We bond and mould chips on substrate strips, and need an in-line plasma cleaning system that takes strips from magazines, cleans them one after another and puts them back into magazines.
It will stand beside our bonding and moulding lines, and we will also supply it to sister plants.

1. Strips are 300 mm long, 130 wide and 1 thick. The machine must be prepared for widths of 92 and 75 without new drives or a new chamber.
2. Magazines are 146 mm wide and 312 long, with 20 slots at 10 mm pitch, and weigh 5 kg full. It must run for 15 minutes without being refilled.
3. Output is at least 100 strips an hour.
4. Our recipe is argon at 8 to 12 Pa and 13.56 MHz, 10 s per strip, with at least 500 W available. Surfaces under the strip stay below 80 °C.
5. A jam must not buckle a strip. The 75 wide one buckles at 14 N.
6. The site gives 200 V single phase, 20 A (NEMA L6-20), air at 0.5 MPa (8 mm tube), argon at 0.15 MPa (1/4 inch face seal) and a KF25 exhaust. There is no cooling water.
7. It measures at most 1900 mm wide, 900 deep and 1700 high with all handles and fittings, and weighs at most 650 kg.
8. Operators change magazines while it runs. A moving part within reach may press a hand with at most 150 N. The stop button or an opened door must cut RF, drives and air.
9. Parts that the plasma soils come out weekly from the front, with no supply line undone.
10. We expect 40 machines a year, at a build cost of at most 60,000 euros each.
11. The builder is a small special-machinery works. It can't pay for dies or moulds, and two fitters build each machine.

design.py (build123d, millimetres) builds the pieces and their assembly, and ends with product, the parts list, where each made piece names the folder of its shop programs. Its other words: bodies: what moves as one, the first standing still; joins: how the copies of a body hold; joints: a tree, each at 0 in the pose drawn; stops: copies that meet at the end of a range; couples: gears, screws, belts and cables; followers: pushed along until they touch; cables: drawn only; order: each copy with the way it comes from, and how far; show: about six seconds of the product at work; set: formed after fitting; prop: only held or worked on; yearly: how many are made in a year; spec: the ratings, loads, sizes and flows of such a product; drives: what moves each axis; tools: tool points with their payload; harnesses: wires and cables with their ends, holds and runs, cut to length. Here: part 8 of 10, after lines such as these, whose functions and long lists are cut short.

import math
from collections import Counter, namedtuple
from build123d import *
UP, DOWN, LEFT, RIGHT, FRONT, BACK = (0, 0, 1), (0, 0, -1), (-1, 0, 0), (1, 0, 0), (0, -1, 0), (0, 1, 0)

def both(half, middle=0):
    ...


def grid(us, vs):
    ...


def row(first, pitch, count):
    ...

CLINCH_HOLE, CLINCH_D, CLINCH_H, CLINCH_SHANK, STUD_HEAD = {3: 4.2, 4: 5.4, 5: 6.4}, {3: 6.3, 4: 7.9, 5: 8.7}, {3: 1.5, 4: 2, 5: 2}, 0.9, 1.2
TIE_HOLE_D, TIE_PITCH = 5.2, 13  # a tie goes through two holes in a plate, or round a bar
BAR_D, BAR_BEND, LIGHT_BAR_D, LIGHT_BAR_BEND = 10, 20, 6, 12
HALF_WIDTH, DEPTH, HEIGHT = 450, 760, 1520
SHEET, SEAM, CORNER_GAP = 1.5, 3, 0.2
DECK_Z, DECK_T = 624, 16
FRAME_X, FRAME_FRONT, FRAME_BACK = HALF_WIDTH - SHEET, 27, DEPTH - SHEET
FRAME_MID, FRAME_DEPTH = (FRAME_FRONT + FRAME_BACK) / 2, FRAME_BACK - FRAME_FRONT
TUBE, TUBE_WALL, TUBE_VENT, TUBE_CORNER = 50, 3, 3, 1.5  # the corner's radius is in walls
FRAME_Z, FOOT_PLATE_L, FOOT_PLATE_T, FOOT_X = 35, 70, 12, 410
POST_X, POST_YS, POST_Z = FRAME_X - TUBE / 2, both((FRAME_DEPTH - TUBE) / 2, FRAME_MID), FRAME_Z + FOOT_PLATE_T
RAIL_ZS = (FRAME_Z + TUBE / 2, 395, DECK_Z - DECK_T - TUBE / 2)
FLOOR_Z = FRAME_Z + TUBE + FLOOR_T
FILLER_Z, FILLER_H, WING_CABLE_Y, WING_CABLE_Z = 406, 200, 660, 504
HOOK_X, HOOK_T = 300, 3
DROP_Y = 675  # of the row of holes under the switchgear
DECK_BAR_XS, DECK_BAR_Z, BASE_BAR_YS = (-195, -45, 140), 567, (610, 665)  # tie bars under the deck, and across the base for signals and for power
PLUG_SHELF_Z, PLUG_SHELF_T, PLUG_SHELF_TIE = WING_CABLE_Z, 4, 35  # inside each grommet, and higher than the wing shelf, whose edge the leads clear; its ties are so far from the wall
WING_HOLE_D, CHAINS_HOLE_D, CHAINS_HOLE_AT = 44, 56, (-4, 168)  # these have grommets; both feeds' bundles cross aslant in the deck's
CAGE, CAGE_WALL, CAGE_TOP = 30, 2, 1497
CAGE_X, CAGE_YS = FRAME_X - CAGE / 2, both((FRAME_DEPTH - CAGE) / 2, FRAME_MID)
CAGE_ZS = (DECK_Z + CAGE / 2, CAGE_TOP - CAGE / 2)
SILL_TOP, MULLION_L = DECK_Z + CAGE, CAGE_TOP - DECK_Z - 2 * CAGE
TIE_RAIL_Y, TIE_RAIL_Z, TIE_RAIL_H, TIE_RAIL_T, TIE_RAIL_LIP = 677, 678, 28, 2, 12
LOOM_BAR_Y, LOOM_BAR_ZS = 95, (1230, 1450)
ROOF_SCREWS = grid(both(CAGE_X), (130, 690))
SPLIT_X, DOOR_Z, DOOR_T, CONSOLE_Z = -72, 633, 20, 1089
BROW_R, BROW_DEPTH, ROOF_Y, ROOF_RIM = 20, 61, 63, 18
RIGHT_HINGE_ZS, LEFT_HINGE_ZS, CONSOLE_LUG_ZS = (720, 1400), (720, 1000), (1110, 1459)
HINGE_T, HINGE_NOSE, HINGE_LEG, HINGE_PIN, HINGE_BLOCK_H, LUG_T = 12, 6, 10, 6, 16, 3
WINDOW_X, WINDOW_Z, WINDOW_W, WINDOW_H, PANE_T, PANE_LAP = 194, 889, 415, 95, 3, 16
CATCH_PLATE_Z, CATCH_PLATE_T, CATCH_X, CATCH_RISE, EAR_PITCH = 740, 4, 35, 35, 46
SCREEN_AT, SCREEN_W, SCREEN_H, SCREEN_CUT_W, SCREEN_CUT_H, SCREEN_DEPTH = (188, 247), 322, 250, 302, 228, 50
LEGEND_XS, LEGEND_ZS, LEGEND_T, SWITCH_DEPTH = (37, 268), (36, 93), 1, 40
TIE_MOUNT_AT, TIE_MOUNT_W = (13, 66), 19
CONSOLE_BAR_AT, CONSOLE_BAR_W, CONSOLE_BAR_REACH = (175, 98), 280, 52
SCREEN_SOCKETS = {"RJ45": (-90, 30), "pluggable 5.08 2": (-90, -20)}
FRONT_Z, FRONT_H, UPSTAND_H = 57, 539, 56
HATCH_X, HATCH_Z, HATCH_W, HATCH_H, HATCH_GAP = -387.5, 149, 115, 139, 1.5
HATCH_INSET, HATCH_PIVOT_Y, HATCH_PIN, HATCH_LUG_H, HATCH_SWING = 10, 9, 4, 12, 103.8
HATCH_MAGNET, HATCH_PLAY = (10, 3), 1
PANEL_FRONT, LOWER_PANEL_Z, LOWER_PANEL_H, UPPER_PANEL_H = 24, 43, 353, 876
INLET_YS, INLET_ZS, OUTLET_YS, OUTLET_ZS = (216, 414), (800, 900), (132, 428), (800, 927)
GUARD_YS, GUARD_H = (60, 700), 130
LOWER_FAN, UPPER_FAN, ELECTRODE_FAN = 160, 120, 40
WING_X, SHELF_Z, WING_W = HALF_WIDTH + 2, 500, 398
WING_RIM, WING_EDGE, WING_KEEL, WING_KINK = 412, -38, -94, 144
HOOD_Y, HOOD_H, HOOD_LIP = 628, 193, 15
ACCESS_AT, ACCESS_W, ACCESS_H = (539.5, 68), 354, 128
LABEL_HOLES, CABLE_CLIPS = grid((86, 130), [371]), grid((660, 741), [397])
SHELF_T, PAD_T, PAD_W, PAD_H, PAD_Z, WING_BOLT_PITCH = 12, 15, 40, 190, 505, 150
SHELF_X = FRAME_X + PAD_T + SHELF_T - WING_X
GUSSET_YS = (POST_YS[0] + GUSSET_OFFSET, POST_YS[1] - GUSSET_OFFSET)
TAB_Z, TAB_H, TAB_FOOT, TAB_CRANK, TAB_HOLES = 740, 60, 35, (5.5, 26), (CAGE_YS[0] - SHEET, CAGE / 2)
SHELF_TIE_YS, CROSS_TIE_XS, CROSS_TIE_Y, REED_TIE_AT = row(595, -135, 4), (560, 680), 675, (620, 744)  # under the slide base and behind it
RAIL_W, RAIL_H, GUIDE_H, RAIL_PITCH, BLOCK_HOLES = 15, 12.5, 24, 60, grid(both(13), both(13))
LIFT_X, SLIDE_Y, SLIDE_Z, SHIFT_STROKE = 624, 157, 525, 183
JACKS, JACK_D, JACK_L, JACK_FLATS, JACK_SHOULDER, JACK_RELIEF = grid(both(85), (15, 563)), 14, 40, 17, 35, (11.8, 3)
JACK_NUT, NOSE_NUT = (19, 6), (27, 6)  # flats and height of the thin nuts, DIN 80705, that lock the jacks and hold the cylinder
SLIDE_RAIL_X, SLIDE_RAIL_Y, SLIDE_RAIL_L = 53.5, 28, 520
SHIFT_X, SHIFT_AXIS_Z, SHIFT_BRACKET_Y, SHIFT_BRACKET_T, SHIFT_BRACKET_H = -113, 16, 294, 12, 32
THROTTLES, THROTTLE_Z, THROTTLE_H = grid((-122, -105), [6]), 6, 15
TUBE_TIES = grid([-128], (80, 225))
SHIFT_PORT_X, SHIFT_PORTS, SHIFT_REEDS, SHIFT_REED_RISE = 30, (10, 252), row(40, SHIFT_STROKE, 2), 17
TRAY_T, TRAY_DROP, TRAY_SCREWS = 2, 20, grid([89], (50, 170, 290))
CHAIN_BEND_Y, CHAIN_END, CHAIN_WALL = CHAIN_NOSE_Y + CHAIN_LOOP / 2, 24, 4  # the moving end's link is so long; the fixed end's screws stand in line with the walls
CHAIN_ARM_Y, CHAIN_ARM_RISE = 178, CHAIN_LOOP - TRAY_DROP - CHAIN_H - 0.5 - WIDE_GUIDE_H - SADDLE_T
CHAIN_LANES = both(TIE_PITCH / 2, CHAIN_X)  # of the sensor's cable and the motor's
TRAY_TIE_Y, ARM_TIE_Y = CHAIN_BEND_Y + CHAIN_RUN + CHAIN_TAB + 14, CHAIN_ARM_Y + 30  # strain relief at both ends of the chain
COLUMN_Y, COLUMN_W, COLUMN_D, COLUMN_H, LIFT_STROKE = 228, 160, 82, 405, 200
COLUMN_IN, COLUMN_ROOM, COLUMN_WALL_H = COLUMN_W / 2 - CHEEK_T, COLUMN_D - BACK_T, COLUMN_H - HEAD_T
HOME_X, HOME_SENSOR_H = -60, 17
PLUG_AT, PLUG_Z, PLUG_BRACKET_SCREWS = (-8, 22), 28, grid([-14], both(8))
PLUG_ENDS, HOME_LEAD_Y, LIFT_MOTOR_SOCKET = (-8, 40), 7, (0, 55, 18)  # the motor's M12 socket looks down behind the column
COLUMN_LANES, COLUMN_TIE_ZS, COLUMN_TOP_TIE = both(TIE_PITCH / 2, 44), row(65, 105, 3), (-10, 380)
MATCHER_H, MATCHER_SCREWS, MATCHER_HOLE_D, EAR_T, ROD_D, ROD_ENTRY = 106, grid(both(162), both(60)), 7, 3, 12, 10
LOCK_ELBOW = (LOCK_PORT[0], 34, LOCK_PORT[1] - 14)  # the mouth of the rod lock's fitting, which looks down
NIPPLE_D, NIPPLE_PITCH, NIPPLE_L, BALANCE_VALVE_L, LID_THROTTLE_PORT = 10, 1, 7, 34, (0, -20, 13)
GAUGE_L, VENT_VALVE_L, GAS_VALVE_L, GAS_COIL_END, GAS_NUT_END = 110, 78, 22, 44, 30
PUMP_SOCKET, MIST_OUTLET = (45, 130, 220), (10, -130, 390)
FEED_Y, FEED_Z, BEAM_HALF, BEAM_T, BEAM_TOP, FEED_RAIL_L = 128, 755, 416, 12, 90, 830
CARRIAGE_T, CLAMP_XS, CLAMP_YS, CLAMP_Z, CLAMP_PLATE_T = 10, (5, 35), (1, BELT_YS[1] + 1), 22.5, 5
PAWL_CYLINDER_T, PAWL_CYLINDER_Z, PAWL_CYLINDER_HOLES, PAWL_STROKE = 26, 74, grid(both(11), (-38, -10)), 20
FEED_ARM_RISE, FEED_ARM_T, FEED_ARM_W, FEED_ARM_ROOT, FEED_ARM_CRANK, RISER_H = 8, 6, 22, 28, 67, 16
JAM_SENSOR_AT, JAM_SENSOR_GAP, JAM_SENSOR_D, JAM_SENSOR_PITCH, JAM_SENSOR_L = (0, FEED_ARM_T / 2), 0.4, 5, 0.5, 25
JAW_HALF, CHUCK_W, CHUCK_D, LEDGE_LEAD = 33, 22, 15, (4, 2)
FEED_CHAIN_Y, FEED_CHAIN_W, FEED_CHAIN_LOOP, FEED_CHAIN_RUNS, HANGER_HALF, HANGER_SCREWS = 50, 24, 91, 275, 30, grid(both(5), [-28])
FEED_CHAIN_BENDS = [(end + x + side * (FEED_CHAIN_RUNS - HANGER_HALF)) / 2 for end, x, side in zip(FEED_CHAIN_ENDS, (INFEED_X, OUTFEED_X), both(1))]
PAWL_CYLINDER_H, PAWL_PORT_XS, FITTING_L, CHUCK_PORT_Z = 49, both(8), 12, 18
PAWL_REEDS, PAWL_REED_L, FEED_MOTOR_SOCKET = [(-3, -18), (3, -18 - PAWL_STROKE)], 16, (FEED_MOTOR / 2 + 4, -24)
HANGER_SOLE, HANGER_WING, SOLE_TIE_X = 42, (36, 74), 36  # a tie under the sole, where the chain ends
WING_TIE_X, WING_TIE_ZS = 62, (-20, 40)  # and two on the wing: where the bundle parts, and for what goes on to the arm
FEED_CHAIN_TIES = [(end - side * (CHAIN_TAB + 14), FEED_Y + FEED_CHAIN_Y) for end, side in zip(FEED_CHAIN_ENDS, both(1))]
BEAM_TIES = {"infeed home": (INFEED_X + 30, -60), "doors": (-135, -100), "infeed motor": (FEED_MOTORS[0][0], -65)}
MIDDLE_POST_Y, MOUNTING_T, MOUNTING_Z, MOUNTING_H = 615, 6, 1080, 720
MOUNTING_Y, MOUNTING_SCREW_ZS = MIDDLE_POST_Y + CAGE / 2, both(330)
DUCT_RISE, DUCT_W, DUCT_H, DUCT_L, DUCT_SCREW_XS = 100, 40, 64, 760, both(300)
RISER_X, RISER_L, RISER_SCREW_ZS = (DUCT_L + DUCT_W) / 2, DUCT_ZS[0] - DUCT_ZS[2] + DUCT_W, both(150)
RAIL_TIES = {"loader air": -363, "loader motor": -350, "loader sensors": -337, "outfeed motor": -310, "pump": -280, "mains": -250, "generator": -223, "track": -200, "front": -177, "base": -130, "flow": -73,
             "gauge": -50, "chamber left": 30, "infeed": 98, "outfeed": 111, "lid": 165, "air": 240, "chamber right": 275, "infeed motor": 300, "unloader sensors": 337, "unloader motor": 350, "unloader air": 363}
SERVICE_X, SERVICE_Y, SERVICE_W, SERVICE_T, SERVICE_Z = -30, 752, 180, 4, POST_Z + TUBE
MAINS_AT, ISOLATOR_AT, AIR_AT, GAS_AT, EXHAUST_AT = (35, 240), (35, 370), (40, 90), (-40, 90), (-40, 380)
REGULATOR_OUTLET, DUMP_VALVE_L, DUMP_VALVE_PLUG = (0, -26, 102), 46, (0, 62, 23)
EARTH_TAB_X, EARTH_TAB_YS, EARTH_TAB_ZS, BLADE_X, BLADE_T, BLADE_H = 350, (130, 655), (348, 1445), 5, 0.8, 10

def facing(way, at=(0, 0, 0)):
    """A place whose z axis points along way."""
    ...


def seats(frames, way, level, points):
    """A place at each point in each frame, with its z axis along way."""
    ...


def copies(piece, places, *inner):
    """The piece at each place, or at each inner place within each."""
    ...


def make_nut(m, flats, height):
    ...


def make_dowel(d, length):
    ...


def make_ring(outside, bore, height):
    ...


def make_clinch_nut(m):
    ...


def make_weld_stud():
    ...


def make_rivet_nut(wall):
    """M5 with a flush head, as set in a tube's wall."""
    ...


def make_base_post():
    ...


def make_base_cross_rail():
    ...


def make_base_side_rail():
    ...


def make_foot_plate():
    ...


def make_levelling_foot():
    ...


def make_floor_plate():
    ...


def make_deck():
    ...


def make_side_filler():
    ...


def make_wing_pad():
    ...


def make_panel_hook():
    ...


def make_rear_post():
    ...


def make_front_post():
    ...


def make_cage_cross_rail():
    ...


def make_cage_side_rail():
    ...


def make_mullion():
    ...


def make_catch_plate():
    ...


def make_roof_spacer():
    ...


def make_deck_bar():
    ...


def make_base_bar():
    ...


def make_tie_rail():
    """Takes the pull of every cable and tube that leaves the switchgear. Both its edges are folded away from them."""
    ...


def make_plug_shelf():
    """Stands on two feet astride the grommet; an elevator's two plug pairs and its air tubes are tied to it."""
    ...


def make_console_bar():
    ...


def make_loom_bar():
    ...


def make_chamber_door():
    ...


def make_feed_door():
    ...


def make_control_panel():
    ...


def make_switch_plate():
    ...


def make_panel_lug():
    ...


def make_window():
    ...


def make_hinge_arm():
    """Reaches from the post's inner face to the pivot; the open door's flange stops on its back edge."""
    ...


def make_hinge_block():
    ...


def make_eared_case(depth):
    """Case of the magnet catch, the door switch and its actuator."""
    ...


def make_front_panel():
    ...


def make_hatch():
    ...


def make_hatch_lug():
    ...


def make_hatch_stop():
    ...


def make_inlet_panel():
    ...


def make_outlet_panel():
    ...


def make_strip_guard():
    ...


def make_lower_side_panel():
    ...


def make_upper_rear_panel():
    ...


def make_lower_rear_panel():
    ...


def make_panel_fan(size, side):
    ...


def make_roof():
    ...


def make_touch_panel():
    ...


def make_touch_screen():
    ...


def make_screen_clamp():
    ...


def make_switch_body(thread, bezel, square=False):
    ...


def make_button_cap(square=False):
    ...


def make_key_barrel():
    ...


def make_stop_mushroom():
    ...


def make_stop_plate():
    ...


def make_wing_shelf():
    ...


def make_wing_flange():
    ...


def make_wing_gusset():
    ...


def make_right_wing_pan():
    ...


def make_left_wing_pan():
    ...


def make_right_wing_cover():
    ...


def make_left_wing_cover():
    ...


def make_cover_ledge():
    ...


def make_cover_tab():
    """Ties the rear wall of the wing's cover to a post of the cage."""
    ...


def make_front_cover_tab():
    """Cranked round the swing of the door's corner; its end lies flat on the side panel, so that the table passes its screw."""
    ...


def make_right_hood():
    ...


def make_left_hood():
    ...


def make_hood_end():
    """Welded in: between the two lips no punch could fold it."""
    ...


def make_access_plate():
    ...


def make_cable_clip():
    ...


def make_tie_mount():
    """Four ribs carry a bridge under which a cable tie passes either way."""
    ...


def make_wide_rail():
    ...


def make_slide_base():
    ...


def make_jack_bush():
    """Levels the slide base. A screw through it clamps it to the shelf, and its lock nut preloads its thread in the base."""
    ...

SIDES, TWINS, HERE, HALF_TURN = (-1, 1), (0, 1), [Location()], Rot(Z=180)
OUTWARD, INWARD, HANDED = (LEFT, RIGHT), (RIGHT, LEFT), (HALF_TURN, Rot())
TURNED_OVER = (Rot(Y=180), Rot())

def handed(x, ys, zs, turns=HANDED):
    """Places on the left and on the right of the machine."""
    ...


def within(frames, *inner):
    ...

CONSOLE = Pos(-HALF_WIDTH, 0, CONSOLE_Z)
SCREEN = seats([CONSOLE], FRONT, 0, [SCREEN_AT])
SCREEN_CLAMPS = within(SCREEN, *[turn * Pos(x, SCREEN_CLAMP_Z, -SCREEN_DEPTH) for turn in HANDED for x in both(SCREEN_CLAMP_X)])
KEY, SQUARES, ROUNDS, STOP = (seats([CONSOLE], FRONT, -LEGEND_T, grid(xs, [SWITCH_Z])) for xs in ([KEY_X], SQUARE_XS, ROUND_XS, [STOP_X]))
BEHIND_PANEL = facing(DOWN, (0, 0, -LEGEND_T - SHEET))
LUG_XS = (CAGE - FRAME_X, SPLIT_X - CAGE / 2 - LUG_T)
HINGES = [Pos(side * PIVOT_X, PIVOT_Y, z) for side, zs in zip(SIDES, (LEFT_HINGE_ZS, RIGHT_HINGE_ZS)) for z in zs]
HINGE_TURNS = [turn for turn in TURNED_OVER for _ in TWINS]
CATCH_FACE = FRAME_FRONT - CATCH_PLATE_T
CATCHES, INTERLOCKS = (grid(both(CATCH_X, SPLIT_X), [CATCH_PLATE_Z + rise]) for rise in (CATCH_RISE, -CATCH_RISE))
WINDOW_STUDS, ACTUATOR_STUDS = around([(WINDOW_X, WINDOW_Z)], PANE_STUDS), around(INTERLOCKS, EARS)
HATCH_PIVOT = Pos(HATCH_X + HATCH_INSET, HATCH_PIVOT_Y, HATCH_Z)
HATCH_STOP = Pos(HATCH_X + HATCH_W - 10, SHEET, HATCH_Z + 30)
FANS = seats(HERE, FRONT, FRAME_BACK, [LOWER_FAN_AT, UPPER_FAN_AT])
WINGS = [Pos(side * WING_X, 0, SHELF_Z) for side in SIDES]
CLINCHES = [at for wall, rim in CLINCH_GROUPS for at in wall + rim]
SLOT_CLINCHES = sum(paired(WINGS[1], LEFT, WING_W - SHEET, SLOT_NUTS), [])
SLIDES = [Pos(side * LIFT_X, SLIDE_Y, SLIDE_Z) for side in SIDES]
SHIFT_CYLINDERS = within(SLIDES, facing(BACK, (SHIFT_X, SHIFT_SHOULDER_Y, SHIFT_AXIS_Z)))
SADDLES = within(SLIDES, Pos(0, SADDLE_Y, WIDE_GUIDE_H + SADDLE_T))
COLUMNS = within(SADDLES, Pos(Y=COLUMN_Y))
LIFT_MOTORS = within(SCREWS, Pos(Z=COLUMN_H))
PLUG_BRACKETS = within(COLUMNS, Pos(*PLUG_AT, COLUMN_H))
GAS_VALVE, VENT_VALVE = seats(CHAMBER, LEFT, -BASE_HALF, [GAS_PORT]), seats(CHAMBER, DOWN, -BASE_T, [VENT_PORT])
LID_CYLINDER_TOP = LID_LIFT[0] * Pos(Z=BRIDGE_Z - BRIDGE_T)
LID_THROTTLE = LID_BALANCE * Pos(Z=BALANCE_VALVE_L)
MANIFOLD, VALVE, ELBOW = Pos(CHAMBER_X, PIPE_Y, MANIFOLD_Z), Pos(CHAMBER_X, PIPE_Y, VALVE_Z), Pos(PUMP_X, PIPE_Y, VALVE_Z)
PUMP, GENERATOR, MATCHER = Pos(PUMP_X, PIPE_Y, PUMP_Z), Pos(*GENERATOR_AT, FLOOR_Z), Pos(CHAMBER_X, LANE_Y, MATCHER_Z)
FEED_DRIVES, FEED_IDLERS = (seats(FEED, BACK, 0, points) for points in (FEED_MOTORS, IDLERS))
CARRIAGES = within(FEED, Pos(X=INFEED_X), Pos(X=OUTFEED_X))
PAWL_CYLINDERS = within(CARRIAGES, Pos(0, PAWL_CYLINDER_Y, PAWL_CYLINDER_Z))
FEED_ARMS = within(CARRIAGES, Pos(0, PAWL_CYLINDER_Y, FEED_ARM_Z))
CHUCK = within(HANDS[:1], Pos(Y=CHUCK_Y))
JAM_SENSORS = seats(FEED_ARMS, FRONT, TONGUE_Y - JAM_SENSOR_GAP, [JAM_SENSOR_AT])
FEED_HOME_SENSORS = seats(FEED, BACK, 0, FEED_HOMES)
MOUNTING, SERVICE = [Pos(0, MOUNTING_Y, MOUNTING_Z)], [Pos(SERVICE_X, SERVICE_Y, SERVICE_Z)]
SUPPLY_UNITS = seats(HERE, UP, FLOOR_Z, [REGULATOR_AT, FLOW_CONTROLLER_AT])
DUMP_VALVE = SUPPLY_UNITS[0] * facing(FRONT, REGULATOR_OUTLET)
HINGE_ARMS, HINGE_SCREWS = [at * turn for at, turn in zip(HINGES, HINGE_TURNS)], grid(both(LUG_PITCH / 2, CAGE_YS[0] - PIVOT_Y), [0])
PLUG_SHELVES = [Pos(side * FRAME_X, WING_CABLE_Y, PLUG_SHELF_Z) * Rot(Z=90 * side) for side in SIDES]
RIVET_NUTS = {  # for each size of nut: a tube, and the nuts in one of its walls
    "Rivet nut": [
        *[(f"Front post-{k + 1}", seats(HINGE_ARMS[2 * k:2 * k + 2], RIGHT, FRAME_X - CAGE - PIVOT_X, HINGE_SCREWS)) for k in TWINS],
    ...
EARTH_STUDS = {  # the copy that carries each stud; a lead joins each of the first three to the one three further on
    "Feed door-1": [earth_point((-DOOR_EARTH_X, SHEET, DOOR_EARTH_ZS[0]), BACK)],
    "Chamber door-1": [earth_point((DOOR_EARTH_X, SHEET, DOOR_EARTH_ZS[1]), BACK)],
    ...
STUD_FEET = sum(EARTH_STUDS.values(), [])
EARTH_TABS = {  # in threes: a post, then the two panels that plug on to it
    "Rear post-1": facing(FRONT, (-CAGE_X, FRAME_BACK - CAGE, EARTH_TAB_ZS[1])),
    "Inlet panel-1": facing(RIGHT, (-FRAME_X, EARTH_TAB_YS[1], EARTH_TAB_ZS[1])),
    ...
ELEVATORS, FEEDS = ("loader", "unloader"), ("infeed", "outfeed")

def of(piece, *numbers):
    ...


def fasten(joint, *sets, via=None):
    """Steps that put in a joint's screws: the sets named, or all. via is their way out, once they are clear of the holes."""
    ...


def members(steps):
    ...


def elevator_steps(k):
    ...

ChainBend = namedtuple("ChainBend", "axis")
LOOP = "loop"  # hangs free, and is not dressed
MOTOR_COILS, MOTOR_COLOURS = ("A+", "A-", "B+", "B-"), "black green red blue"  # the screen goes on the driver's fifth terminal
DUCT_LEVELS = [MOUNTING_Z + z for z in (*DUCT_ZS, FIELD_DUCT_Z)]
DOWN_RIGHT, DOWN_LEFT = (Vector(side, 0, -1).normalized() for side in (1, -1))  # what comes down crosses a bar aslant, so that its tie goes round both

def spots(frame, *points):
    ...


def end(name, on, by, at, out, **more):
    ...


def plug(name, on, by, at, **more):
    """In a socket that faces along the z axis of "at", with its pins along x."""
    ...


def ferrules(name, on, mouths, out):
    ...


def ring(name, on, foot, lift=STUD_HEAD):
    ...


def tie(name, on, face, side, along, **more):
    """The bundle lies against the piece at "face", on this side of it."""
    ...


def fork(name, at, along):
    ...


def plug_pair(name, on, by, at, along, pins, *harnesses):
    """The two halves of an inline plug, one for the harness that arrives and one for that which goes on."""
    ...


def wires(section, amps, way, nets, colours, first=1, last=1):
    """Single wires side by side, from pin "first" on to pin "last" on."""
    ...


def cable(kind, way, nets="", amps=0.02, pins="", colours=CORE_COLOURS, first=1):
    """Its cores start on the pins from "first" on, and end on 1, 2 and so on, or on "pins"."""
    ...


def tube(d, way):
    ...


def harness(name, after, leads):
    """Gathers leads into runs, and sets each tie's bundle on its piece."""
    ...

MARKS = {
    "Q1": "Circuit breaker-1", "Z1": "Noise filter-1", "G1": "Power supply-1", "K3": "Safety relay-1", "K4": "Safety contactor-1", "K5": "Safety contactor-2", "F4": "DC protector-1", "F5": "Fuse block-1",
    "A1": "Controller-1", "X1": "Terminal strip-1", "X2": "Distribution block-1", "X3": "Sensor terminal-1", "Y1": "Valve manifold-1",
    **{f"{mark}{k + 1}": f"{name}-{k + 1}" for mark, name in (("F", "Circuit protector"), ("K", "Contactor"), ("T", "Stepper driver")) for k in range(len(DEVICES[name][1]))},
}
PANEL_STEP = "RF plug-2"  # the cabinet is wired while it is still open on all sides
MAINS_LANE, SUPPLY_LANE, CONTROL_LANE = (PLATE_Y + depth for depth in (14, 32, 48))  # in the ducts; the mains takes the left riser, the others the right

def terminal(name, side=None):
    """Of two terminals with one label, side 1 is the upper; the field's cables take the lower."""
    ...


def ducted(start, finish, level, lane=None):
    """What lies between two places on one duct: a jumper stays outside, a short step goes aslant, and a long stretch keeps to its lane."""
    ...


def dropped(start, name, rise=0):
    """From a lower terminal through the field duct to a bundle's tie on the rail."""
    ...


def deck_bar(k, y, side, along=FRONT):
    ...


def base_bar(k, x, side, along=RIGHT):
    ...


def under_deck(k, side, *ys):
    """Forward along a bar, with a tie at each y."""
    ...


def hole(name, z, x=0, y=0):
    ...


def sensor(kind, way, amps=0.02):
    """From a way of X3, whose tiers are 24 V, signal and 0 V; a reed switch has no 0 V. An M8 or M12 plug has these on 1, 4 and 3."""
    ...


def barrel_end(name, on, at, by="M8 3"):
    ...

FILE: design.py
def front_harnesses():
    """Under the deck to the feed beam's front: both motors, both home sensors and the door switches."""
    z, beam = DECK_BAR_Z, {name: tie(name.replace(" ", "_") + "_tie", "Feed beam-1", (x, FEED_Y - BEAM_T, FEED_Z + rise), FRONT, UP) for name, (x, rise) in BEAM_TIES.items()}
    infeed, outfeed = (plug("motor", f"Feed motor-{k + 1}", "JST VH 4", FEED_DRIVES[k] * Pos(Z=-BEAM_T) * facing(BACK, (0, *FEED_MOTOR_SOCKET))) for k in TWINS)
    ways = (dropped("T4:motor.1234", "infeed motor") + [TIE_RAIL_Z - z + 25, -70, *under_deck(2, RIGHT, 590, 465, 340, 215), 45, (infeed.at.X, 88, z - 6), -30, beam["infeed motor"], 20, -25, infeed],
            dropped("T3:motor.1234", "outfeed motor") + [30, hole("pump", z - 25, -8), -70, *under_deck(0, LEFT, 590, 460, 345, 200), z - outfeed.at.Z, outfeed])
    motors = [harness(f"{name.capitalize()} motor", PANEL_STEP, cable("4x0.75 screened cable", way, " ".join(f"{name.upper()}_{coil}" for coil in MOTOR_COILS), 2.8, colours=MOTOR_COLOURS))
              for name, way in zip(FEEDS, ways)]
    trunk = [TIE_RAIL_Z - z, *under_deck(0, RIGHT, 620, 480, 365, 220)]
    homes = [barrel_end(f"{name}_home", f"Feed home sensor-{k + 1}", FEED_HOME_SENSORS[k]) for k, name in enumerate(FEEDS)]
    rise = [60, (BEAM_TIES["doors"][0], 100, z), -18, beam["doors"]]
    leads = (sensor("3x0.14 cable", dropped("X3:infeed_home", "front", -8) + trunk + [40, (-200, 140, z - 26), hole("infeed home", z - 26, 0, 8), -40, beam["infeed home"], 30, (homes[0].at.X, 36, 740), -47, homes[0]])
             + sensor("3x0.14 cable", dropped("X3:outfeed_home", "front", -8) + trunk + rise + [28, (homes[1].at.X, 36, 695), -47, homes[1]]))
    for k, (x, level) in enumerate(INTERLOCKS):
        switch = end(f"door_{k + 1}", f"Door switch-{k + 1}", "lead", (x + SIDES[k] * 8, CATCH_FACE - 7, level), OUTWARD[k])
        leads += cable("4x0.25 cable", dropped(f"X1:door_{k + 1}", "front") + trunk + rise + [22 + 10 * k, (x + SIDES[k] * 32, 70, level), -24, switch],
                       " ".join(f"DOORS_{channel}{k + n}" for channel in "AB" for n in (1, 2)), 0.03, colours="brown white blue black")
    return motors + [harness("Front", PANEL_STEP, leads)]

def feed_harness(k):
    """Under the deck and through the drag chain: the pawl cylinder's tubes and reed switches, the jam sensor and, on the infeed, the chuck's tube."""
    name, side, carriage, z = FEEDS[k], -SIDES[k], CARRIAGES[k].position, DECK_BAR_Z
    (x, y), sole, hanger = FEED_CHAIN_TIES[k], DECK_Z + FEED_CHAIN_LOOP + 0.5, f"Chain hanger-{k + 1}"
    fixed = tie("chain", "Deck-1", (x, y, DECK_Z + 2), UP, OUTWARD[k])
    moving = tie("hanger", hanger, (carriage.X + side * SOLE_TIE_X, y, sole), DOWN, INWARD[k])
    turn, wing = (tie(part, hanger, carriage + (side * WING_TIE_X, GUIDE_H + CARRIAGE_T + TRAY_T, level), BACK, UP) for part, level in zip(("turn", "wing"), WING_TIE_ZS))
    level, lane = z - 1 + 6 * k, (CHAINS_HOLE_AT[0], CHAINS_HOLE_AT[1] + 14 * k)
    wrapped = [item for hold in under_deck(2 - k, (LEFT, RIGHT)[k], *row(610 - 85 * k, 20 * k - 115, 4)) for item in (hold, "spiral")]
    trunk = [TIE_RAIL_Z - level, -30, "spiral", *wrapped, 75 - 60 * k, (*lane, z), (*lane, DECK_Z + 16), -30, fixed,
             ChainBend((FEED_CHAIN_BENDS[k], y, DECK_Z)), moving, (turn.at.X + 3 * side, y - 3, sole - 8), turn]
    over, leads = turn.at.Z + 10, []
    for port, at in zip("AB", spots(PAWL_CYLINDERS[k], *[(x, 0, -PAWL_CYLINDER_H - FITTING_L) for x in PAWL_PORT_XS])):
        leads += tube(4, dropped(f"Y1:{port}{5 + k}", name) + trunk + [22, (*at[:2], over), end(f"pawl_{port}", f"Pawl cylinder-{k + 1}", "fitting", at, DOWN)])
    for way, (reed_x, reed_z) in zip(("up", "down"), PAWL_REEDS):
        [at] = spots(PAWL_CYLINDERS[k], (reed_x, PAWL_CYLINDER_T / 2 + 1.5, reed_z - PAWL_REED_L / 2))
        leads += sensor("2x0.14 robot cable", dropped(f"X3:{name}_{way}.12", name) + trunk + [18, (at[0], at[1] + 4, over + 6), -15, end(way, f"Pawl cylinder-{k + 1}", "lead", at, DOWN)])
    trunk += [wing]
    jam = end("jam", f"Jam sensor-{k + 1}", "lead", (JAM_SENSORS[k] * Pos(Z=JAM_SENSOR_L)).position, FRONT)
    leads += sensor("3x0.14 robot cable", dropped(f"X3:{name}_jam", name) + trunk + [100, (wing.at.X, jam.at.Y - 28, jam.at.Z + 30), -28, jam])
    if k == 0:
        arm = tie("arm", "Feed arm-1", spots(FEED_ARMS[0], (-FEED_ARM_CRANK, 70, FEED_ARM_T))[0], UP, BACK)
        chuck = end("chuck", "Chuck cylinder-1", "fitting", spots(CHUCK[0], (CHUCK_W / 2 + FITTING_L, 0, FEED_ARM_T + CHUCK_PORT_Z))[0], RIGHT)
        leads += tube(4, dropped("Y1:A7", name) + trunk + [105, (arm.at.X + 10, 140, 895), -85, arm, 20, (chuck.at.X + 25, 300, chuck.at.Z - 5), -25, chuck])
    return harness(name.capitalize(), PANEL_STEP, leads)


def wing_harnesses(k):
    """An elevator parts from the cabinet at two plugs on the plug shelf and at its throttles. The motor's cable is a flat one in the drag chain, for that chain's radius."""
    name, side, slide, column, floor = ELEVATORS[k], SIDES[k], SLIDES[k], COLUMNS[k], SHELF_Z + 3.5
    lanes, title = dict(zip(("motor", "sensors", "air")[::-side], row(WING_CABLE_Y - TIE_PITCH, TIE_PITCH, 3))), name.capitalize()
    inside = side * (FRAME_X - PLUG_SHELF_TIE)
    power, signals = (plug_pair(f"{part}_pair", f"Plug shelf-{k + 1}", by, (inside, lanes[part], PLUG_SHELF_Z + rise), OUTWARD[k], pins, f"{title} {part} feed", f"{title} column")
                      for part, by, rise, pins in (("motor", "Mini-Fit 2x2", 5, BACK), ("sensors", "Micro-Fit 2x4", 6.5, UP)))
    across = [tie(f"across_{x}", f"Wing shelf-{k + 1}", (side * x, CROSS_TIE_Y, SHELF_Z), UP, OUTWARD[k]) for x in CROSS_TIE_XS]
    behind = tie("behind", f"Wing shelf-{k + 1}", (side * REED_TIE_AT[0], REED_TIE_AT[1], SHELF_Z), UP, OUTWARD[k])

    def to_the_wing(start, part, last, rise=0):
        return dropped(start, f"{name} {part}", rise) + [70, (RAIL_TIES[f"{name} {part}"], lanes[part], last.at.Z + 2), last]

    def through_grommet(part, rise=3):
        return (side * (FRAME_X + 12), (lanes[part] + WING_CABLE_Y) / 2, WING_CABLE_Z + rise)

    def up_the_column(n, y, points, *cover):
        x, chain_z = slide.position.X + CHAIN_LANES[n], SLIDE_Z - TRAY_DROP + TRAY_T + 2  # on the chain's floor
        tray = tie(f"tray_{n + 1}", f"Chain tray-{k + 1}", (x, SLIDE_Y + TRAY_TIE_Y, chain_z), UP, FRONT, row=RIGHT)
        arm = tie(f"arm_{n + 1}", f"Chain arm-{k + 1}", spots(SADDLES[k], (CHAIN_LANES[n], ARM_TIE_Y, CHAIN_ARM_RISE + TRAY_T))[0], UP, BACK, row=RIGHT)
        ties = [tie(f"column_{n + 1}{i + 1}", f"Column back-{k + 1}", at, BACK, UP) for i, at in enumerate(spots(column, *[(u, COLUMN_D, z) for u, z in grid([COLUMN_LANES[n]], COLUMN_TIE_ZS) + points]))]
        rear = ties[0].at.Y + 6 + 9 * n
        return [(x, y, floor + 2), -20, *cover, tray, ChainBend(spots(slide, (0, CHAIN_BEND_Y, 0))[0]), *["bonded"] * n, arm, rear - arm.at.Y, (ties[0].at.X, rear, arm.at.Z + 4), *cover, ties[0],
                *[item for hold in ties[1:] for item in (20, -20, *cover, hold)], *cover]

    coils = " ".join(f"{name.upper()}_{coil}" for coil in MOTOR_COILS)
    motor_feed = cable("4x0.75 screened cable", to_the_wing(f"T{k + 1}:motor.1234", "motor", power[0]), coils, 4.5, colours=MOTOR_COLOURS)
    socket_end = end("motor", f"Lift motor-{k + 1}", "M12 power 4", spots(LIFT_MOTORS[k], LIFT_MOTOR_SOCKET)[0], DOWN)
    way_in = [-40, "braid", across[0], "braid", across[1]] if k else []
    motor = wires(0.75, 4.5, [power[1], through_grommet("motor"), *way_in, *up_the_column(1, (lanes["motor"], CROSS_TIE_Y)[k], [], "braid"), 25, -70, socket_end], coils, MOTOR_COLOURS)

    ways = [terminal(f"X3:{name}_{way}", -1) for way in ("home", "front.12", "back.12")]
    strip = ferrules(f"X3_{name}", MARKS["X3"], [at for way in ways for at in way.entry["pins"].values()], DOWN)
    nets = [f"24V_SENSORS {name.upper()}_{way}" for way in ("HOME GND", "FRONT", "BACK")]
    sensor_feed = cable("7x0.14 cable", to_the_wing(strip, "sensors", signals[0], 8 - 12 * k), " ".join(nets))
    back, tail = spots(PLUG_BRACKETS[k], *[(-TRAY_T - reach, 0, PLUG_Z) for reach in (PLUG_ENDS[0] - 2, PLUG_ENDS[1])])
    start, corner = [signals[1], through_grommet("sensors")], (side * (WING_X + SHELF_X + 25), lanes["sensors"], floor)
    way_in = [-40, across[0], 22, -22, behind] if k else []
    sensors = cable("3x0.14 robot cable", [*start, *way_in, *up_the_column(0, (lanes["sensors"], REED_TIE_AT[1])[k], [COLUMN_TOP_TIE]), 53, end("socket", f"Sensor plug-{k + 1}", "solder", back, BACK)],
                    nets[0], pins="1 4 3", colours="brown black blue")
    cap, barrel = (tie(part, f"Shift cylinder-{k + 1}", spots(SHIFT_CYLINDERS[k], (0, -r, z))[0], UP, FRONT) for part, r, z in (("cap", 14, 260), ("barrel", 11, 130)))
    x, y, z = cap.at
    way_in = [corner] if k else [(corner[0] - 50, lanes["sensors"], floor), -45, behind]
    way_in += [(x, REED_TIE_AT[1], floor), y - REED_TIE_AT[1], cap]
    for n, (way, level) in enumerate(zip(("front", "back"), SHIFT_REEDS)):
        reed = end(way, f"Shift cylinder-{k + 1}", "lead", spots(SHIFT_CYLINDERS[k], (0, -SHIFT_REED_RISE, level + 13))[0], BACK)
        beside = [(x + 6, y - 22, z + 2), (x + 6, y - 55, z + 2), -40, barrel, 30, -20] if n == 0 else []
        sensors += cable("2x0.14 cable", start + way_in + beside + [reed], nets[n + 1], colours="brown blue", first=4 + 2 * n)

    under = [tie(f"shelf_{n + 1}", f"Wing shelf-{k + 1}", (slide.position.X + SHIFT_X, y, SHELF_Z), UP, FRONT) for n, y in enumerate(SHELF_TIE_YS)]
    trunk = [through_grommet("air", 9), *([] if k else [-40, *across]), (under[0].at.X, (CROSS_TIE_Y, lanes["air"])[k], floor), *under]
    grommet = tie("grommet", f"Plug shelf-{k + 1}", (inside, lanes["air"], PLUG_SHELF_Z), UP, OUTWARD[k])
    straps = [tie(f"strap_{n + 1}", f"Slide base-{k + 1}", spots(slide, (*at, 0))[0], UP, BACK) for n, at in enumerate(TUBE_TIES)]
    air, shift = [], []
    for n, ((x, y), port) in enumerate(zip(THROTTLES, SHIFT_PORTS[::-1])):
        inlet, outlet = (end(f"throttle_{n + 1}", f"Speed controller-{2 * k + n + 1}", "fitting", at, way) for at, way in zip(spots(slide, (x, y - 19, THROTTLE_Z), (x, y + 14, THROTTLE_Z)), (FRONT, BACK)))
        air += tube(4, to_the_wing(f"Y1:{'AB'[n]}{k + 1}", "air", grommet, -8) + trunk + [25, (inlet.at.X, inlet.at.Y - 24, floor - 1), -24, inlet])
        elbow = end(f"port_{n + 1}", f"Shift cylinder-{k + 1}", "fitting", spots(SHIFT_CYLINDERS[k], (-SHIFT_PORT_X, 0, port - 5))[0], FRONT)
        beside = [*[(elbow.at.X - 5, SLIDE_Y + SHIFT_BRACKET_Y + step, SLIDE_Z + 2.5) for step in both(20)], -40, tie("barrel", f"Shift cylinder-{k + 1}", spots(SHIFT_CYLINDERS[k], (-11, 0, 110))[0], LEFT, BACK), 35] if n == 0 else []
        shift += tube(4, [outlet, (outlet.at.X, outlet.at.Y + 12, SLIDE_Z + 2), -15, *straps, 14, *beside, -22, elbow])
    eye = end("sensor", f"Home sensor-{k + 1}", "lead", spots(column, (HOME_X, HOME_LEAD_Y, COLUMN_WALL_H))[0], UP)
    home = cable("3x0.14 robot cable", [end("plug", f"Sensor plug-{k + 1}", "mould", tail, LEFT), 26, -(COLUMN_H + PLUG_Z - COLUMN_WALL_H - 14), eye], nets[0], colours="brown black blue")
    bench, shelf, bolted = (members(fasten(joint, k))[-1] for joint in ("speed controllers", "wing", "slide base"))
    made_up = [harness(f"{title} {part}", after, leads) for part, after, leads in (
        ("motor feed", PANEL_STEP, motor_feed), ("sensors feed", PANEL_STEP, sensor_feed), ("shift tubes", bench, shift), ("home lead", f"Plug nut-{k + 1}", home),
        ("column", shelf, motor + sensors), ("air", shelf, air))]
    on_elevator = members(elevator_steps(k))
    for entry in [entry for laid in made_up[-2:] for entry in (*laid["ends"].values(), *laid["holds"].values()) if entry.get("on", entry.get("tie")) in on_elevator]:
        entry["after"] = bolted  # the last two are tied to the bare shelf, and led on when the elevator stands on it
    return made_up


def air_harness():
    """Inlet to regulator, dump valve to the manifold, and from this to the main valve, the lid's cylinder and its rod lock; the pump's exhaust."""
    inlet = end("inlet", "Air inlet-1", "fitting", spots(SERVICE[0], (AIR_AT[0], -20, AIR_AT[1]))[0], FRONT)
    regulator = end("regulator", "Air regulator-1", "fitting", spots(SUPPLY_UNITS[0], (0, -REGULATOR_OUTLET[1], REGULATOR_OUTLET[2]))[0], BACK)
    dump, valve = end("dump", "Dump valve-1", "fitting", spots(DUMP_VALVE, (0, 0, DUMP_VALVE_L))[0], FRONT), end("valve", "Main valve-1", "fitting", spots(VALVE, (0, 45, -90))[0], BACK)
    lift = end("lid", "Lid speed controller-1", "fitting", spots(LID_THROTTLE, LID_THROTTLE_PORT)[0], UP)
    lock, (x, y, z) = end("lock", "Lid cylinder-1", "fitting", spots(LID_CYLINDER_TOP, LOCK_ELBOW)[0], DOWN), dump.at
    aslant = (0.6, 0.8, 0)
    mist = end("mist", "Vacuum pump-1", "fitting", spots(PUMP, MIST_OUTLET)[0], UP, exit=aslant)  # an elbow
    port = end("exhaust", "Exhaust port-1", "fitting", spots(SERVICE[0], (EXHAUST_AT[0], -20, EXHAUST_AT[1]))[0], FRONT)
    exhaust = tube(25, [mist, 60, -60, deck_bar(0, 500, DOWN, aslant), 50, -75, port])
    hang, bottom = base_bar(1, x + 100, FRONT, DOWN_LEFT), TIE_RAIL_Z + 12
    return harness("Air", PANEL_STEP, exhaust + tube(8, [inlet, 28, -28, regulator]) + tube(8, dropped("Y1:P", "air") + [130, -70, hang, 50, (x + 65, hang.at.Y - 4, z), (x + 65, y - 36, z), -36, dump])
                   + tube(4, dropped("Y1:A4", "air") + [120, (valve.at.X, valve.at.Y + 55, valve.at.Z + 110), -55, valve]) + tube(6, [terminal("Y1:A3"), 40, -40, lift])
                   + tube(4, [terminal("Y1:A8"), terminal("Y1:A8").at.Z - bottom, bottom - lock.at.Z, lock]))


def console_harnesses():
    """The switches' loom stays with the control panel, and parts at two plugs on the loom bar. The cabinet's cables come over the top of the mounting plate."""
    x, (low, high), y = BAR_D / 2 - CAGE_X, LOOM_BAR_ZS, SHEET + CONSOLE_BAR_REACH + LIGHT_BAR_D / 2
    buttons = dict(zip("key off on start pause reset".split(), zip(of("Key switch") + of("Square switch", 1, 2) + of("Round switch", 1, 2, 3), KEY + SQUARES + ROUNDS)))
    panel, stop = (plug_pair(name, "Loom bar-1", by, (*at, (low + high) / 2 - 10), DOWN, pins, "Console feed", "Console")
                   for name, by, at, pins in (("panel", "Micro-Fit 2x6", (x + 4, LOOM_BAR_Y - 4), BACK), ("stop", "Micro-Fit 2x2", (-CAGE_X, LOOM_BAR_Y + 9), RIGHT)))
    foot, head = (tie("upright", "Loom bar-1", (x, LOOM_BAR_Y, z), RIGHT, DOWN) for z in (low + 30, high - 50))
    ties = [tie(f"bar_{n + 1}", "Console bar-1", (at.position.X - 16, y, CONSOLE_Z + CONSOLE_BAR_AT[1]), BACK, RIGHT) for n, at in enumerate(KEY + SQUARES + ROUNDS + STOP)]
    trunk, loom = [foot, 30, -19, "spiral", *ties], []
    for n, (name, (on, at)) in enumerate(buttons.items()):
        blades = end(name, on, "spade 2.8", (at * Pos(Z=-SWITCH_DEPTH)).position, BACK, row=RIGHT, pitch=6)
        loom += wires(0.34, 0.01, [panel[1], *trunk[:n + 5], 16, -26, blades], f"24V_BUTTONS {name.upper()}", "blue white", first=2 * n + 1)
    contacts = ferrules("contacts", "Emergency stop-1", spots(STOP[0], *[(*at, -SWITCH_DEPTH) for at in grid(both(4), both(4))]), BACK)
    loom += wires(0.5, 0.03, [stop[1], *trunk, 16, -26, contacts], "STOP_A1 STOP_A2 STOP_B1 STOP_B2", "blue blue blue blue")
    lane, top, middle = CONTROL_LANE + 2, DUCT_LEVELS[0], DUCT_LEVELS[1]
    riser, mouth = fork("riser", (-RISER_X, lane, middle + DUCT_W), UP), fork("mouth", (-RISER_X, lane, top + DUCT_W), UP)
    along = [tie(f"loom_{n + 1}", "Loom bar-1", (x, at, high), RIGHT, FRONT) for n, at in enumerate(row(570, -130, 4))]
    trunk = [mouth, high + 10 - mouth.at.Z, (-RISER_X - 5, MIDDLE_POST_Y, high + 10), *[item for hold in along for item in ("spiral", hold)]]

    def from_duct(name, level, *forks):
        return [terminal(name), *ducted(terminal(name), forks[0], level, lane), *forks[:-1], *trunk]

    data, power = (plug(name, "Touch panel-1", kind, SCREEN[0] * facing(DOWN, (*at, -SCREEN_DEPTH))) for name, (kind, at) in zip(("data", "power"), SCREEN_SOCKETS.items()))
    feed = (cable("12x0.14 cable", from_duct("A1:panel", middle, riser, mouth) + [along[-1].at.Y - LOOM_BAR_Y, head, panel[0]], " ".join(f"24V_BUTTONS {name.upper()}" for name in buttons), 0.01)
            + cable("4x0.25 cable", from_duct("K3:stop", top, mouth) + [35, (x + 4, stop[0].at.Y + 14, high - 40), -35, stop[0]], "STOP_A1 STOP_A2 STOP_B1 STOP_B2", 0.03)
            + cable("Cat6 screened patch cable", from_duct("A1:screen", middle, riser, mouth) + [30, (data.at.X, 130, high - 30), -75, data])
            + cable("2x0.5 cable", from_duct("F5:screen", middle, riser, mouth) + [30, (power.at.X - 20, 135, high - 50), -70, power], "24V_SCREEN GND", 1.3, colours="brown blue"))
    last = members(fasten("screen clamps"))[-1]
    return [harness("Console", last, loom), harness("Console feed", last, feed)]


def earth_harnesses():
    """A loop at each door and at the control panel. A panel's lead is long enough to be unplugged when the panel is drawn off."""
    studs = [ring(name, f"Earth stud-{n + 1}", foot) for n, (name, foot) in enumerate(zip(3 * ["leaf"] + 3 * ["frame"], STUD_FEET))]
    made_up = []
    for leaf, post, on in zip(studs, studs[3:], EARTH_STUDS):
        (x, y, z), inward = leaf.at, -math.copysign(12, post.at.X - leaf.at.X)
        way = [post, LOOP, 18, (post.at.X + inward, post.at.Y + 6, z - 90), (x + inward, y + 22, z - 90), -18, leaf]
        made_up.append(harness(f"{on[:-2]} earth", members(fasten("screen clamps"))[-1], wires(4, 0, way, "PE", "green-yellow")))
    tabs = list(EARTH_TABS.items())
    for n, (on, at) in enumerate(tabs):
        if n % 3:
            x = SIDES[n % 3 - 1] * BLADE_X
            post, leaf = (plug(name, f"Earth tab-{i + 1}", "spade 6.3", tabs[i][1] * Pos(x, 0, BLADE_H - 2) * Rot(Z=90)) for name, i in (("frame", n - n % 3), ("leaf", n)))
            low = [(*tuple(place.at + place.way * 32)[:2], post.at.Z - 50) for place in (post, leaf)]
            made_up.append(harness(f"{on.replace('-', ' ')} earth", PANEL_STEP, wires(2.5, 0, [post, LOOP, 32, *low, -32, leaf], "PE", "green-yellow")))
    return made_up


def pipe(d, corners):
    """Straight runs with round bends."""
    points, through, bend = [Vector(corner) for corner in corners], [], 3.5 * d
    for k, (a, b) in enumerate(zip(points, points[1:])):
        way, first, last = (b - a).normalized(), k == 0, k == len(points) - 2
        ends = [a if first else a + way * bend, b if last else b - way * bend]
        if (ends[1] - ends[0]).dot(way) < 2:
            ends = ends[:1] if first else ends[1:] if last else [(a + b) / 2]
        through += [["frame", [round(v, 1) for v in at], [round(v, 3) for v in way]] for at in ends]
    return {"d": d, "finish": "stainless steel", "through": through}


def argon_pipes():
    """Rigid 1/4 tube from the inlet to the flow controller, and on to the stop valve."""
    [gas], [valve] = spots(SERVICE[0], (GAS_AT[0], -20, GAS_AT[1])), spots(GAS_VALVE[0], (-GAS_NUT_END, 0, GAS_VALVE_L / 2))
    before, after = spots(SUPPLY_UNITS[1], (0, 62, EAR_T + 12.7), (0, -62, EAR_T + 12.7))
    return [pipe(6.35, [gas, (gas[0], DROP_Y, gas[2]), (gas[0], DROP_Y, before[2]), before]), pipe(6.35, [after, (after[0], 440, after[2]), (*valve[:2], after[2]), valve])]


if __name__ == "__main__":
    assembly = Compound(children=[
        *copies(make_foot_plate(), handed(FOOT_X, POST_YS, [FRAME_Z])),  # Foot plate
        *copies(make_base_post(), [Pos(side * POST_X, POST_YS[end], POST_Z) * Rot(Z=turn) for side, end, turn in ((-1, 0, 180), (-1, 1, 90), (1, 0, -90), (1, 1, 0))]),  # Base post
        *copies(make_base_cross_rail(), [Pos(0, FRAME_MID, RAIL_ZS[0])] + [Pos(0, y, z) for z in (POST_Z + TUBE / 2, RAIL_ZS[2]) for y in POST_YS]),  # Base cross rail
        *copies(make_base_side_rail(), handed(POST_X, [FRAME_MID], RAIL_ZS)),  # Base side rail
        Pos(0, FRAME_MID, FLOOR_Z) * make_floor_plate(),  # Floor plate-1
        Pos(0, FRAME_MID, DECK_Z) * make_deck(),  # Deck-1
        *copies(make_side_filler(), [Pos(x, FRAME_MID, FILLER_Z) for x in (-HALF_WIDTH, FRAME_X)]),  # Side filler
        *copies(make_wing_pad(), handed(FRAME_X, POST_YS, [PAD_Z])),  # Wing pad
        *copies(make_panel_hook(), [Pos(x, FRAME_FRONT, FRONT_Z) for x in both(HOOK_X)]),  # Panel hook
        *copies(make_front_post(), handed(CAGE_X, CAGE_YS[:1], [DECK_Z])),  # Front post
        *copies(make_rear_post(), handed(CAGE_X, CAGE_YS[1:], [DECK_Z])),  # Rear post
        *copies(make_cage_cross_rail(), [Pos(0, y, z) * turn for z in CAGE_ZS for y, turn in zip(CAGE_YS, HANDED[::-1])]),  # Cage cross rail
        *copies(make_cage_side_rail(), handed(CAGE_X, [FRAME_MID], CAGE_ZS)),  # Cage side rail
        Pos(SPLIT_X, CAGE_YS[0], SILL_TOP) * make_mullion(),  # Mullion-1
        Pos(SPLIT_X, FRAME_FRONT, CATCH_PLATE_Z) * make_catch_plate(),  # Catch plate-1
        *copies(make_roof_spacer(), seats(HERE, UP, CAGE_TOP, ROOF_SCREWS)),  # Roof spacer
        *copies(make_deck_bar(), [Pos(x, FRAME_MID, DECK_BAR_Z) for x in DECK_BAR_XS]),  # Deck bar
        *copies(make_base_bar(), [Pos(0, y, RAIL_ZS[1]) for y in BASE_BAR_YS]),  # Base bar
        *copies(make_plug_shelf(), PLUG_SHELVES),  # Plug shelf

        Pos(0, MOUNTING_Y, TIE_RAIL_Z) * make_tie_rail(),  # Tie rail-1
        Pos(-CAGE_X, 0, LOOM_BAR_ZS[0]) * Plane.YZ.location * make_loom_bar(),  # Loom bar-1
        *copies(make_rivet_nut(CAGE_WALL), [at for _, places in RIVET_NUTS["Rivet nut"] for at in places]),  # Rivet nut
        *copies(make_rivet_nut(TUBE_WALL), [at for _, places in RIVET_NUTS["Base rivet nut"] for at in places]),  # Base rivet nut
        *copies(make_levelling_foot(), handed(FOOT_X, POST_YS, [0])),  # Levelling foot
        *copies(make_nut(16, 24, 14.8), handed(FOOT_X, POST_YS, [FRAME_Z]), facing(DOWN)),  # Foot nut

        Pos(-HALF_WIDTH, 0, DECK_Z) * make_inlet_panel(),  # Inlet panel-1
        Pos(FRAME_X, 0, DECK_Z) * make_outlet_panel(),  # Outlet panel-1
        Pos(-HALF_WIDTH, GUARD_YS[0], INLET_ZS[1]) * make_strip_guard(),  # Strip guard-1
        *copies(make_lower_side_panel(), [Pos(x, 0, LOWER_PANEL_Z) for x in (-HALF_WIDTH, FRAME_X)]),  # Lower side panel
        Pos(0, FRAME_BACK, DECK_Z) * make_upper_rear_panel(),  # Upper rear panel-1
        Pos(0, FRAME_BACK, LOWER_PANEL_Z) * make_lower_rear_panel(),  # Lower rear panel-1
        FANS[0] * make_panel_fan(LOWER_FAN, -1),  # Lower fan-1
        FANS[1] * make_panel_fan(UPPER_FAN, 1),  # Upper fan-1
        Pos(0, ROOF_Y, HEIGHT) * make_roof(),  # Roof-1
        Pos(Z=FRONT_Z) * make_front_panel(),  # Front panel-1
        Pos(HATCH_X, 0, HATCH_Z) * make_hatch(),  # Hatch-1
        *copies(make_hatch_lug(), [HATCH_PIVOT], Pos(Z=-HATCH_LUG_H), Pos(Z=HATCH_H + HATCH_PLAY)),  # Hatch lug
        *copies(make_dowel(HATCH_PIN, 20), [HATCH_PIVOT], Pos(Z=-HATCH_LUG_H), facing(DOWN, (0, 0, HATCH_H + HATCH_PLAY + HATCH_LUG_H))),  # Hatch pin
        HATCH_STOP * make_hatch_stop(),  # Hatch stop-1
        HATCH_STOP * facing(BACK) * make_ring(HATCH_MAGNET[0], 0, HATCH_MAGNET[1]),  # Hatch magnet-1
        Pos(-HALF_WIDTH, 0, DOOR_Z) * make_feed_door(),  # Feed door-1
        Pos(HALF_WIDTH, 0, DOOR_Z) * make_chamber_door(),  # Chamber door-1
        Pos(WINDOW_X, SHEET + STUD_HEAD, WINDOW_Z) * make_window(),  # Window-1
        *copies(make_hinge_arm(), HINGE_ARMS),  # Hinge arm
        *copies(make_hinge_block(), [at * Pos(Z=(HINGE_T + HINGE_BLOCK_H) / 2) * turn for at, turn in zip(HINGES, HINGE_TURNS)]),  # Hinge block
        *copies(make_dowel(HINGE_PIN, 28), HINGES, Pos(Z=-HINGE_T / 2)),  # Hinge pin
        *copies(make_weld_stud(), seats(HERE, BACK, SHEET, ACTUATOR_STUDS + WINDOW_STUDS)),  # Weld stud
        *copies(make_nut(4, 7, 3.2), seats(HERE, BACK, SHEET + STUD_HEAD + PANE_T, ACTUATOR_STUDS + WINDOW_STUDS)),  # Stud nut
        *copies(make_eared_case(CATCH_FACE - SHEET), seats(HERE, FRONT, CATCH_FACE, CATCHES)),  # Magnet catch
        *copies(make_eared_case(11), seats(HERE, FRONT, CATCH_FACE, INTERLOCKS)),  # Door switch
        *copies(make_eared_case(7), seats(HERE, BACK, SHEET + STUD_HEAD, INTERLOCKS)),  # Door actuator

        CONSOLE * make_control_panel(),  # Control panel-1
        *copies(make_panel_lug(), [Pos(x, CAGE_YS[0], z) for x in LUG_XS for z in CONSOLE_LUG_ZS]),  # Panel lug
        CONSOLE * Pos(CONSOLE_BAR_AT[0], SHEET, CONSOLE_BAR_AT[1]) * make_console_bar(),  # Console bar-1
        CONSOLE * make_switch_plate(),  # Switch plate-1
        *copies(make_touch_panel(), SCREEN),  # Touch panel
        *copies(make_touch_screen(), SCREEN),  # Touch screen
        *copies(make_screen_clamp(), SCREEN_CLAMPS),  # Screen clamp
        *copies(make_switch_body(22, 30), KEY),  # Key switch
        *copies(make_key_barrel(), KEY),  # Key barrel
        *copies(make_switch_body(16, 19, square=True), SQUARES),  # Square switch
        SQUARES[0] * make_button_cap(square=True),  # Off button-1
        SQUARES[1] * make_button_cap(square=True),  # On button-1
        *copies(make_switch_body(16, 20), ROUNDS),  # Round switch
        *copies(make_button_cap(), ROUNDS),  # Round button
        *copies(make_switch_body(22, 30), STOP),  # Emergency stop
        *copies(make_stop_mushroom(), STOP),  # Emergency stop button
        *copies(make_stop_plate(), STOP),  # Stop plate
        *copies(make_ring(29, 22, 6), within(KEY + STOP, BEHIND_PANEL) + seats(SERVICE, FRONT, -SERVICE_T, [ISOLATOR_AT])),  # Switch nut 22
        *copies(make_ring(21, 16, 6), SQUARES + ROUNDS, BEHIND_PANEL),  # Switch nut 16

        *copies(make_wing_shelf(), handed(WING_X, [0], [SHELF_Z - SHELF_T / 2], TURNED_OVER)),  # Wing shelf
        *copies(make_wing_gusset(), handed(WING_X, GUSSET_YS, [SHELF_Z])),  # Wing gusset
        *copies(make_wing_flange(), [Pos(x, y, PAD_Z) * Rot(X=turn) for x in both(FRAME_X + PAD_T + SHELF_T / 2) for y, turn in zip(POST_YS, (0, 180))]),  # Wing flange
        WINGS[0] * make_left_wing_cover(),  # Left wing cover-1
        WINGS[1] * make_right_wing_cover(),  # Right wing cover-1
        *copies(make_cover_ledge(), handed(WING_X + WING_W - SHEET, [DEPTH / 2], [SHELF_Z])),  # Cover ledge
        *copies(make_front_cover_tab(), handed(HALF_WIDTH, [SHEET], [TAB_Z], TURNED_OVER)),  # Front cover tab
        *copies(make_cover_tab(), handed(HALF_WIDTH, [FRAME_BACK], [TAB_Z], TURNED_OVER), Rot(X=180)),  # Cover tab
        WINGS[0] * Pos(Z=WING_KEEL) * make_left_wing_pan(),  # Left wing pan-1
        WINGS[1] * Pos(Z=WING_KEEL) * make_right_wing_pan(),  # Right wing pan-1
        WINGS[0] * Pos(0, HOOD_Y, WING_RIM) * make_left_hood(),  # Left hood-1
        WINGS[1] * Pos(0, HOOD_Y, WING_RIM) * make_right_hood(),  # Right hood-1
        *copies(make_hood_end(), handed(WING_X + WING_W, [HOOD_Y], [SHELF_Z + WING_RIM + HOOD_H / 2], TURNED_OVER)),  # Hood end
        *copies(make_access_plate(), handed(WING_X + WING_W, ACCESS_AT[:1], [SHELF_Z + ACCESS_AT[1]])),  # Access plate
        *copies(make_clinch_nut(5), CLINCHES),  # Clinch nut
        *copies(make_clinch_nut(3), SLOT_CLINCHES),  # Clinch nut M3
        *copies(make_cable_clip(), [WINGS[1] * Pos(WING_W, y, z) for y, z in CABLE_CLIPS]),  # Cable clip
        *copies(make_tie_mount(), seats([CONSOLE], FRONT, 0, [TIE_MOUNT_AT])),  # Tie mount

        *copies(make_slide_base(), SLIDES),  # Slide base
        *copies(make_jack_bush(), seats(SLIDES, UP, SHELF_Z - SLIDE_Z, JACKS)),  # Jack bush
        *copies(make_nut(JACK_D, *JACK_NUT), seats(SLIDES, UP, 0, JACKS)),  # Jack nut
        *copies(make_wide_rail(), seats(SLIDES, UP, 0, grid(both(SLIDE_RAIL_X), [SLIDE_RAIL_Y]))),  # Shift rail
